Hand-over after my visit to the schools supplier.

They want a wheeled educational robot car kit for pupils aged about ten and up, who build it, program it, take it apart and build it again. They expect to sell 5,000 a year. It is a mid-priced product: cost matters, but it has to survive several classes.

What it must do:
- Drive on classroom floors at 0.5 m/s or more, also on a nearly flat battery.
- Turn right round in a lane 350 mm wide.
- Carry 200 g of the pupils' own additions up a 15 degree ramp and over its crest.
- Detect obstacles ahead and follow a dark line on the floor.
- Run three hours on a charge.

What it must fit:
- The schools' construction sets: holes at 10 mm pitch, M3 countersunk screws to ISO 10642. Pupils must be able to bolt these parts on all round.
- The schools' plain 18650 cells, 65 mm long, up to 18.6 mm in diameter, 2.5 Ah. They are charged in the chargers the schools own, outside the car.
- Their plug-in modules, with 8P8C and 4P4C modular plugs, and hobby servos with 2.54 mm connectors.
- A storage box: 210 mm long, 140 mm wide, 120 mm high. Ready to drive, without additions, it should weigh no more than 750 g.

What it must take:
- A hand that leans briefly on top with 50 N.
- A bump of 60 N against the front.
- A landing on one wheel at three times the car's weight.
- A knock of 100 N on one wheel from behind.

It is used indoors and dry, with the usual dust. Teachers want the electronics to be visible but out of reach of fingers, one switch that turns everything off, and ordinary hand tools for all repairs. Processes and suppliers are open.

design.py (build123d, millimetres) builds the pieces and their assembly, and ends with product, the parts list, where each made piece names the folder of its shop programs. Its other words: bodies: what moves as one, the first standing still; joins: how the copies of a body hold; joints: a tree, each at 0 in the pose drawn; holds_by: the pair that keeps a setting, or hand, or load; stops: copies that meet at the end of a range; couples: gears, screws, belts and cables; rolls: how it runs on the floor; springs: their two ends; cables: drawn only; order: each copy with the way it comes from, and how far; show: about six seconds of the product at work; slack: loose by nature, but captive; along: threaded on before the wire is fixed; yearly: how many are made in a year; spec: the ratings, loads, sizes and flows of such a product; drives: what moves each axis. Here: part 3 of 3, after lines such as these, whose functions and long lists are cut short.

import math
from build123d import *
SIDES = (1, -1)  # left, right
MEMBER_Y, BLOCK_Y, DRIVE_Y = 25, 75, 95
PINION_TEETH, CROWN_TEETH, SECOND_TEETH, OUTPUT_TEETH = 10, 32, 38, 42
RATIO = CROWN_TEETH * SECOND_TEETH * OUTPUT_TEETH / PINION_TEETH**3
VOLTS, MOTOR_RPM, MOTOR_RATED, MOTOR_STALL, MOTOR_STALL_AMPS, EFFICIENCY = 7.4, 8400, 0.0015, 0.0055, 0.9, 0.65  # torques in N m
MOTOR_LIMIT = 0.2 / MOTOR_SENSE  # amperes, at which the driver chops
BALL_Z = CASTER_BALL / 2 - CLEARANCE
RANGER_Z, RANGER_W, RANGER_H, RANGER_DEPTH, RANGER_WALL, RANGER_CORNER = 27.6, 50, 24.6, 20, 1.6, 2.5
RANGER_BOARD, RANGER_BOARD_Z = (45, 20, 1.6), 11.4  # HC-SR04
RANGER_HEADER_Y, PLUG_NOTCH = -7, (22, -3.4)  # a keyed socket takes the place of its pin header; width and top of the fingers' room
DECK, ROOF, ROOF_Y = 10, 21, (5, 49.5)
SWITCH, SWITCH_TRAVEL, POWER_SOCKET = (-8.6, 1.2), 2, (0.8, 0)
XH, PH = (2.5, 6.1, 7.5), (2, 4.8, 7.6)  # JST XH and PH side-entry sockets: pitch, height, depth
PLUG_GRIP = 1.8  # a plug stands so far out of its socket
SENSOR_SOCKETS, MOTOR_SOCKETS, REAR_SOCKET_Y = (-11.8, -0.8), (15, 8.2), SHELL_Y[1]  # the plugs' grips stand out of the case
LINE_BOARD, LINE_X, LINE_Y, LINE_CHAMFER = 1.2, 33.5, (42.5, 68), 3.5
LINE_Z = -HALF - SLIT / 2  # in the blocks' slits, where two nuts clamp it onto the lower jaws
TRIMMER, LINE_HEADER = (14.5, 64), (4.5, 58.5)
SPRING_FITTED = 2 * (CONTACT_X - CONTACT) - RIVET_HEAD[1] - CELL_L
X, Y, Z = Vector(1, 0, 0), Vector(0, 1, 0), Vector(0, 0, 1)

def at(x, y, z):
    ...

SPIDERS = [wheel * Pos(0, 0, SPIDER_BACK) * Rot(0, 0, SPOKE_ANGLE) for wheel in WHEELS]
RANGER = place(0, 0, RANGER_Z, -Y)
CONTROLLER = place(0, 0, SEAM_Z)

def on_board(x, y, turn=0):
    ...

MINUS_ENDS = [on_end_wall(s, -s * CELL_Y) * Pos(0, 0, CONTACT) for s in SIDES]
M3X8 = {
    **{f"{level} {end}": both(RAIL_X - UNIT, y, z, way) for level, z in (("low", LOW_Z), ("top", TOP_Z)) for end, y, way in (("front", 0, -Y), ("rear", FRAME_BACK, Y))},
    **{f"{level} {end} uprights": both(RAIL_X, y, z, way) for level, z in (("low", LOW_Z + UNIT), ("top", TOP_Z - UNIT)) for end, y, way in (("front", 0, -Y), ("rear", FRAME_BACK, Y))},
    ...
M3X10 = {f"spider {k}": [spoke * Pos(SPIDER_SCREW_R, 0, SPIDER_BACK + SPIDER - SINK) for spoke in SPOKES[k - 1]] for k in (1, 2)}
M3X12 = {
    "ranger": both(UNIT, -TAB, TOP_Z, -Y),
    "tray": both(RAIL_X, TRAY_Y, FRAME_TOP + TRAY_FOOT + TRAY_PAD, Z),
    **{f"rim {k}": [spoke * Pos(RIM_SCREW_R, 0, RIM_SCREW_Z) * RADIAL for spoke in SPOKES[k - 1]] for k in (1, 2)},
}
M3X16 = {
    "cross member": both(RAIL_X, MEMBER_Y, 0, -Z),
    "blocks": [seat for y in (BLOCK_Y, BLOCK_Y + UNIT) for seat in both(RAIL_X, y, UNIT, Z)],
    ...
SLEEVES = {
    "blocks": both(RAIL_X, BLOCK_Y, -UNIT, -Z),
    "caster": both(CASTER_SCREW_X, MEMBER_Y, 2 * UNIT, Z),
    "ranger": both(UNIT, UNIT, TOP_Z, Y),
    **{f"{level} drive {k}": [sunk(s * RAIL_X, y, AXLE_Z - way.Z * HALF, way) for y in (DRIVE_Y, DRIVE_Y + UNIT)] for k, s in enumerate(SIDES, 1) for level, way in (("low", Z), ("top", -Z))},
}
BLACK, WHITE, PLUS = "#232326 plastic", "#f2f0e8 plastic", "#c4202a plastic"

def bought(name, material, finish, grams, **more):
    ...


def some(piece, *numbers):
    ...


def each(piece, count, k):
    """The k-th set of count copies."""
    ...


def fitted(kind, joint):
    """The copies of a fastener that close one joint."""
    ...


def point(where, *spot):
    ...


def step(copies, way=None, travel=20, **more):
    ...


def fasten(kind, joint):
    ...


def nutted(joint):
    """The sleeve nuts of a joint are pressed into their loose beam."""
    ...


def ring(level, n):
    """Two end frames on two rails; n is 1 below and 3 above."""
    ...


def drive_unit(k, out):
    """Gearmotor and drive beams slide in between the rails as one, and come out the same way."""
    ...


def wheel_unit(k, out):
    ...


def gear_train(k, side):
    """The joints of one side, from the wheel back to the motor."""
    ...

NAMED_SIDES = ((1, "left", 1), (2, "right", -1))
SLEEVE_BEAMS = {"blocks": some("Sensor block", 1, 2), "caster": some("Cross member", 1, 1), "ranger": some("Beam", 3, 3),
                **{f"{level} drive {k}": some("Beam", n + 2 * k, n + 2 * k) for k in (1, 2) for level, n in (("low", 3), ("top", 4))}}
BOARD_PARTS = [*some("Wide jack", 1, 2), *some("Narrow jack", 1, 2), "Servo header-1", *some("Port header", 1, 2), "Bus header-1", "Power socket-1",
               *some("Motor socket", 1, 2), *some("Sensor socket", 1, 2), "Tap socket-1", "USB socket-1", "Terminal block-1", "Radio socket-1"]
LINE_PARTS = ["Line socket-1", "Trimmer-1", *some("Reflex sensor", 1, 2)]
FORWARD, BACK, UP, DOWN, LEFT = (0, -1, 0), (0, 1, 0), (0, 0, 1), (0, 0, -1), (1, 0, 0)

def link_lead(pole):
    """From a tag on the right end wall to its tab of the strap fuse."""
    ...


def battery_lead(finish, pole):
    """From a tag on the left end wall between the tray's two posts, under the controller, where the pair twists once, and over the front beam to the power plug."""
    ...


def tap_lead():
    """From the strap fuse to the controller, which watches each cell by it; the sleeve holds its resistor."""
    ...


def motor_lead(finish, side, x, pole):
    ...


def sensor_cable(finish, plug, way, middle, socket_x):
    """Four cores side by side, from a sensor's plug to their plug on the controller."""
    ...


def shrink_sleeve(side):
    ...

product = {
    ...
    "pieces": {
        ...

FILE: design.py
        "Motor socket": bought("JST PH socket, 2 ways, 2 A", "PA6", WHITE, 0.2),
        "Motor plug": bought("JST PH plug, 2 ways, 2 A", "PA6", WHITE, 0.1),
        "Sensor socket": bought("JST PH socket, 4 ways, 2 A", "PA6", WHITE, 0.3),
        "Sensor plug": bought("JST PH plug, 4 ways, 2 A", "PA6", WHITE, 0.2),
        "Tap socket": bought("JST PH socket, 3 ways, 2 A", "PA6", WHITE, 0.25),
        "Tap plug": bought("JST PH plug, 3 ways, 2 A", "PA6", WHITE, 0.15),
        "USB socket": bought("USB Micro-B socket", "stainless steel 304", "nickel", 0.3),
        "Terminal block": bought("screw terminal block, 2 ways, 3.5 mm", "PA6", "#4fa05c plastic", 1),
        "Radio socket": bought("pin socket 1 x 6, 2.54 mm", "PA6", BLACK, 0.5),
        "Radio module": bought("Bluetooth serial module, 5 V 40 mA", "FR4", "#6f8a4c plastic", 2.5),
    },
    "bodies": {
        "chassis": ["Rail-1"],
        **{f"{side} wheel": [*(f"{piece}-{k}" for piece in ("Output shaft", "Shaft clip", "Output gear", "Hub", "Set screw", "Spider", "Tyre")), *each("Rim quarter", 4, k), *each("Insert", 4, k),
                             *fitted(M3X10, f"spider {k}"), *fitted(M3X12, f"rim {k}")] for k, side, _ in NAMED_SIDES},
        **{f"{side} second gear": [f"Second gear-{k}"] for k, side, _ in NAMED_SIDES},
        **{f"{side} crown gear": [f"Crown gear-{k}"] for k, side, _ in NAMED_SIDES},
        **{f"{side} rotor": [f"Motor rotor-{k}", f"Motor pinion-{k}"] for k, side, _ in NAMED_SIDES},
        "caster ball": ["Caster ball-1"],
        "slider": ["Switch slider-1"],
    },
    "joins": [
        *[[f"Rail peg-{n}", f"Corner-{n}", "press"] for n in range(1, 9)],
        *[[nut, beam, "press"] for joint, beams in SLEEVE_BEAMS.items() for nut, beam in zip(fitted(SLEEVES, joint), beams)],
        *[[f"Socket filler-{n}", beam, "press"] for n, beam in enumerate(some("Caster spacer", 1, 1) + some("Beam", 5, 6, 7, 8), 1)],
        *[[f"{inner}-{k}", f"{outer}-{k}", "press"] for k in (1, 2) for inner, outer in
          (("Inner bush", "Inner case"), ("Outer bush", "Outer case"), ("Motor rotor", "Motor pinion"), ("Output shaft", "Output gear"))],
        *[[f"Shaft clip-{k}", f"Output shaft-{k}", "snap"] for k in (1, 2)],
        # The inserts are knurled and melted in
        *[[insert, f"Spider-{k}", "press"] for k in (1, 2) for insert in each("Insert", 4, k)],
        *[[insert, "Base-1", "press"] for insert in each("Insert", 4, 3)],
        *[[part, "Main board-1", "solder"] for part in (*BOARD_PARTS, "Switch-1")],
        *[[part, "Line board-1", "solder"] for part in LINE_PARTS],
        ["Header socket-1", "Ranger module-1", "solder"],
        ["Radio module-1", "Radio socket-1", "solder"],  # what is soldered to the module is its pin header, which plugs into the socket
        ["Strap fuse-1", "Tray-1", "glue"],  # double-sided tape
        # The plugs hold by their contacts and friction locks
        *[[f"{kind} plug-{n}", f"{kind} socket-{n}", "press"] for kind, numbers in (("Power", (1,)), ("Header", (1,)), ("Line", (1,)), ("Tap", (1,)), ("Motor", (1, 2)), ("Sensor", (1, 2))) for n in numbers],
        *[[rivet, "Tray-1", "stake"] for rivet in each("Contact rivet", 4, 1)],
        *[[f"Contact spring-{n}", f"Contact rivet-{n}", "press"] for n in (1, 2)],
        *[[cell, "Tray-1", "snap"] for cell in some("Cell", 1, 2)],
    ],
    "joints": [
        *gear_train(1, "left"), *gear_train(2, "right"),
        {"name": "caster", "type": "ball", "on": "chassis", "moves": "caster ball", "at": tuple(at(0, MEMBER_Y, BALL_Z)), "axis": UP, "slack": True},
        {"name": "power", "type": "slide", "on": "chassis", "moves": "slider", "at": point(on_board(*SWITCH), 0, 2, 2.5), "axis": LEFT, "range": [-SWITCH_TRAVEL, 0],
         "holds_by": ["Switch slider-1", "Switch-1"]},
    ],
    "stops": [{"joint": "power", "at": end, "between": ["Switch slider-1", "Switch-1"]} for end in (-SWITCH_TRAVEL, 0)],
    "couples": [couple for k, side, s in NAMED_SIDES for couple in (
        {"follows": f"{side} second gear", "drive": f"{side} wheel", "ratio": -OUTPUT_TEETH / PINION_TEETH, "between": [f"Second gear-{k}", f"Output gear-{k}"]},
        {"follows": f"{side} crown gear", "drive": f"{side} second gear", "ratio": -SECOND_TEETH / PINION_TEETH, "between": [f"Crown gear-{k}", f"Second gear-{k}"]},
        {"follows": f"{side} rotor", "drive": f"{side} crown gear", "ratio": -s * CROWN_TEETH / PINION_TEETH, "between": [f"Motor pinion-{k}", f"Crown gear-{k}"]})],
    # The peak torque is that at the driver's current limit; the speed is that without load, at 7.4 V.
    # Set screws, hub screws, plate screws and motor screws come with a dry nylon patch on the thread: a liquid locker would crack the ABS.
    "drives": [{"joint": f"{side} wheel", "by": [f"Motor-{k}", f"Motor rotor-{k}"], "rated": round(MOTOR_RATED * RATIO * EFFICIENCY, 3),
                "peak": round(MOTOR_STALL * MOTOR_LIMIT / MOTOR_STALL_AMPS * RATIO * EFFICIENCY, 3), "speed": round(6 * MOTOR_RPM / RATIO), "brake": False} for k, side, _ in NAMED_SIDES],
    "rolls": {"along": FORWARD, "wheels": [["left wheel", "Tyre-1"], ["right wheel", "Tyre-2"]]},
    "springs": [{"copy": f"Contact spring-{n}", "from": ["chassis", point(end, 0, 0, 0)], "to": ["chassis", point(end, 0, 0, SPRING_FITTED)]} for n, end in enumerate(MINUS_ENDS, 1)],
    # Supply: two 18650 cells in series, 7.4 V (8.4 V full), 2.5 A at most. They are charged outside the car; the USB socket carries data only.
    # The strap fuse is their series link, so it lies in every short across the pack, and resets by itself; the red and black pair (AWG 22) leads to the power plug.
    # On the main board: resettable fuse, reverse-polarity diode, then a MOSFET that the slide switch works (0.1 mA), which cuts drives and logic alike.
    #   Two 3.0 V detectors, one across each cell ahead of the diode, are fed through 1 kilohm each and draw a few microamperes.
    #   As soon as either cell falls to 3.0 V both converters shut down and the motor driver sleeps, which saves the cells from a deep discharge.
    #   The blue lead brings them the point between the cells; its own 1 kilohm resistor, at the strap fuse, holds a short of it to 4 mA.
    #   A 220 kilohm resistor across the lower detector pulls it under 3.0 V when that lead is unplugged, so the car stays off; it draws 19 microamperes at most.
    # VM 7.4 V, 0.86 A peak: the DRV8833's bridge A to the left motor and B to the right one, two AWG 26 leads a motor.
    #   It limits each to 0.43 A: a stalled motor takes 1.5 W, and both wheels' 0.17 N m cannot lift the nose, which weight holds down with 0.24.
    # +5V, 0.15 A, from one AP63205: ATmega328P, USB bridge and radio module;
    #   the ranger (15 mA; trigger and echo) and the line board (40 mA; two outputs), a four-core cable each.
    # +5V_PORTS, 2 A, from a second AP63205: servo header (six micro servos running, or three starting), jacks, headers and terminal.
    # The car has no holding brakes, encoders, fans or stop button: the driver shorts the motors to stop it, or it coasts.
    "cables": [
        link_lead(1), link_lead(-1), battery_lead(PLUS, 1), battery_lead(BLACK, -1), *tap_lead(),
        *[motor_lead(finish, s, x, pole) for s, x in zip(SIDES, MOTOR_SOCKETS) for finish, pole in ((WHITE, -1), (BLACK, 1))],
        *[shrink_sleeve(s) for s in SIDES],
        *sensor_cable("#8a8a8c plastic", (0, XH[2] + PLUG_GRIP - RANGER_BOARD_Z, RANGER_Z + RANGER_HEADER_Y), BACK,
                      [((-2, 22, 26), (-0.2, 1, 0.6)), ((-6, 46, 49), (-0.2, 1, 0.6))], SENSOR_SOCKETS[0]),
        *sensor_cable(BLACK, (*LINE_HEADER, LINE_Z + LINE_BOARD + XH[2] + PLUG_GRIP), UP, [((0, LINE_HEADER[1] - 2, 24), UP), ((0, LINE_HEADER[1], 42), (0, 0.2, 1))], SENSOR_SOCKETS[1]),
    ],
    "order": [
        *ring("low", 1), fasten(M3X8, "low rear rails"),
        step(some("Sensor block", 1, 2), -Z), step(some("Square nut", 3, 4), Y), fasten(SLEEVES, "blocks"), fasten(M3X16, "blocks"),
        {"group": "line sensor", "steps": [step("Line board-1"), step(LINE_PARTS[:2], Z), step(LINE_PARTS[2:], -Z),
                                            step("Line hood-1", Z), step("Line pan-1", -Z), step(some("Lid screw", 5, 6), -Z)]},
        step(some("Square nut", 5, 6), -Y), step("@line sensor", path=[(0, -12, 0), (0, 0, -20)]), fasten(M3X8, "line board"), step("Line plug-1", Z),
        {"group": "cross member", "steps": nutted("caster")}, step("@cross member", Z), step("Square nut-1", X), step("Square nut-2", -X), fasten(M3X16, "cross member"),
        {"group": "spacer", "steps": [step("Caster spacer-1"), step("Socket filler-1", X), step("Socket filler-2", -X)]},
        step("@spacer", -Z), step(["Caster cup-1", "Caster ball-1"], -Z), step(some("Caster screw", 1, 2), -Z),
        step(each("Upright", 4, 1), Z), fasten(M3X8, "low front uprights"), fasten(M3X8, "low rear uprights"),
        {"group": "board", "steps": [step("Main board-1"), step(BOARD_PARTS, Z), step(["Switch-1", "Switch slider-1"], Z), step("Radio module-1", Z)]},
        {"group": "controller", "steps": [step("Base-1"), step(each("Insert", 4, 3), -Z), step("@board", Z), step("Lid-1", Z, 25), step(each("Lid screw", 4, 1), -Z)]},
        {"group": "top deck", "steps": [*ring("top", 3), step("@controller", Z), fasten(M3X16, "controller")]},
        step("@top deck", Z), *drive_unit(1, X), *drive_unit(2, -X),
        fasten(M3X16, "low drive"), fasten(M3X16, "top drive"), fasten(M3X8, "top front uprights"), fasten(M3X8, "top rear uprights"),
        step(some("Motor plug", 1, 2) + some("Sensor plug", 1, 2), Y, 8),
        {"group": "module", "steps": [step(["Ranger module-1", *some("Transducer", 1, 2), *some("Transducer mesh", 1, 2)]), step("Header socket-1", Y)]},
        {"group": "ranger", "steps": [step("Ranger housing-1"), step("@module", Y, 30), step("Ranger bracket-1", Y), step(each("Ranger screw", 4, 1), Y), step("Header plug-1", Y)]},
        step("@ranger", -Y), fasten(M3X12, "ranger"),
        {"group": "battery holder", "steps": [step("Tray-1"), step(some("Solder tag", 1, 2), -X), step(some("Solder tag", 3, 4), X), step(some("Contact rivet", 2, 3), X), step(some("Contact rivet", 1, 4), -X),
                                              step("Contact spring-1", -X), step("Contact spring-2", X), step("Strap fuse-1", -Z)]},
        step("@battery holder", Z), fasten(M3X12, "tray"),
        *wheel_unit(1, X), *wheel_unit(2, -X),
        step("Tap plug-1", Y, 8), step("Power plug-1", -Y, 8), step(some("Cell", 1, 2), Z, 25),
    ],
    "show": [
        {"move": {"power": -SWITCH_TRAVEL}, "seconds": 0.3}, {"move": {"power": 0}, "seconds": 0.3}, {"light": True, "seconds": 0.4},
        {"move": {"roll": 300}, "seconds": 2}, {"move": {"roll": 150}, "seconds": 1.2}, {"move": {"roll": 400}, "seconds": 1.8},
    ],
    # Its loads: a stalled wheel, a hand that leans on the lid, a bump on the ranger, a landing on one wheel at three times its weight,
    # and a knock on one wheel from behind.
    "spec": {"size": [120, 183, 104.5], "grams": 650, "volts": VOLTS, "watts": 6, "run_hours": 3,
             "loads": [{"joint": "left wheel", "newton_metres": round(MOTOR_STALL * RATIO * EFFICIENCY, 3)},
                       {"on": "Lid-1", "newtons": 50, "way": (0, 0, -1), "at": point(CONTROLLER, 0, 37, ROOF)},
                       {"on": "Ranger housing-1", "newtons": 60, "way": BACK, "at": point(RANGER, 0, 10, RANGER_DEPTH)},
                       {"on": "Hub-2", "newtons": 21, "way": UP, "at": point(SPIDERS[1], 0, 0, 0)},
                       {"on": "Hub-1", "newtons": 100, "way": FORWARD, "at": point(SPIDERS[0], 0, 0, 0)}]},
}
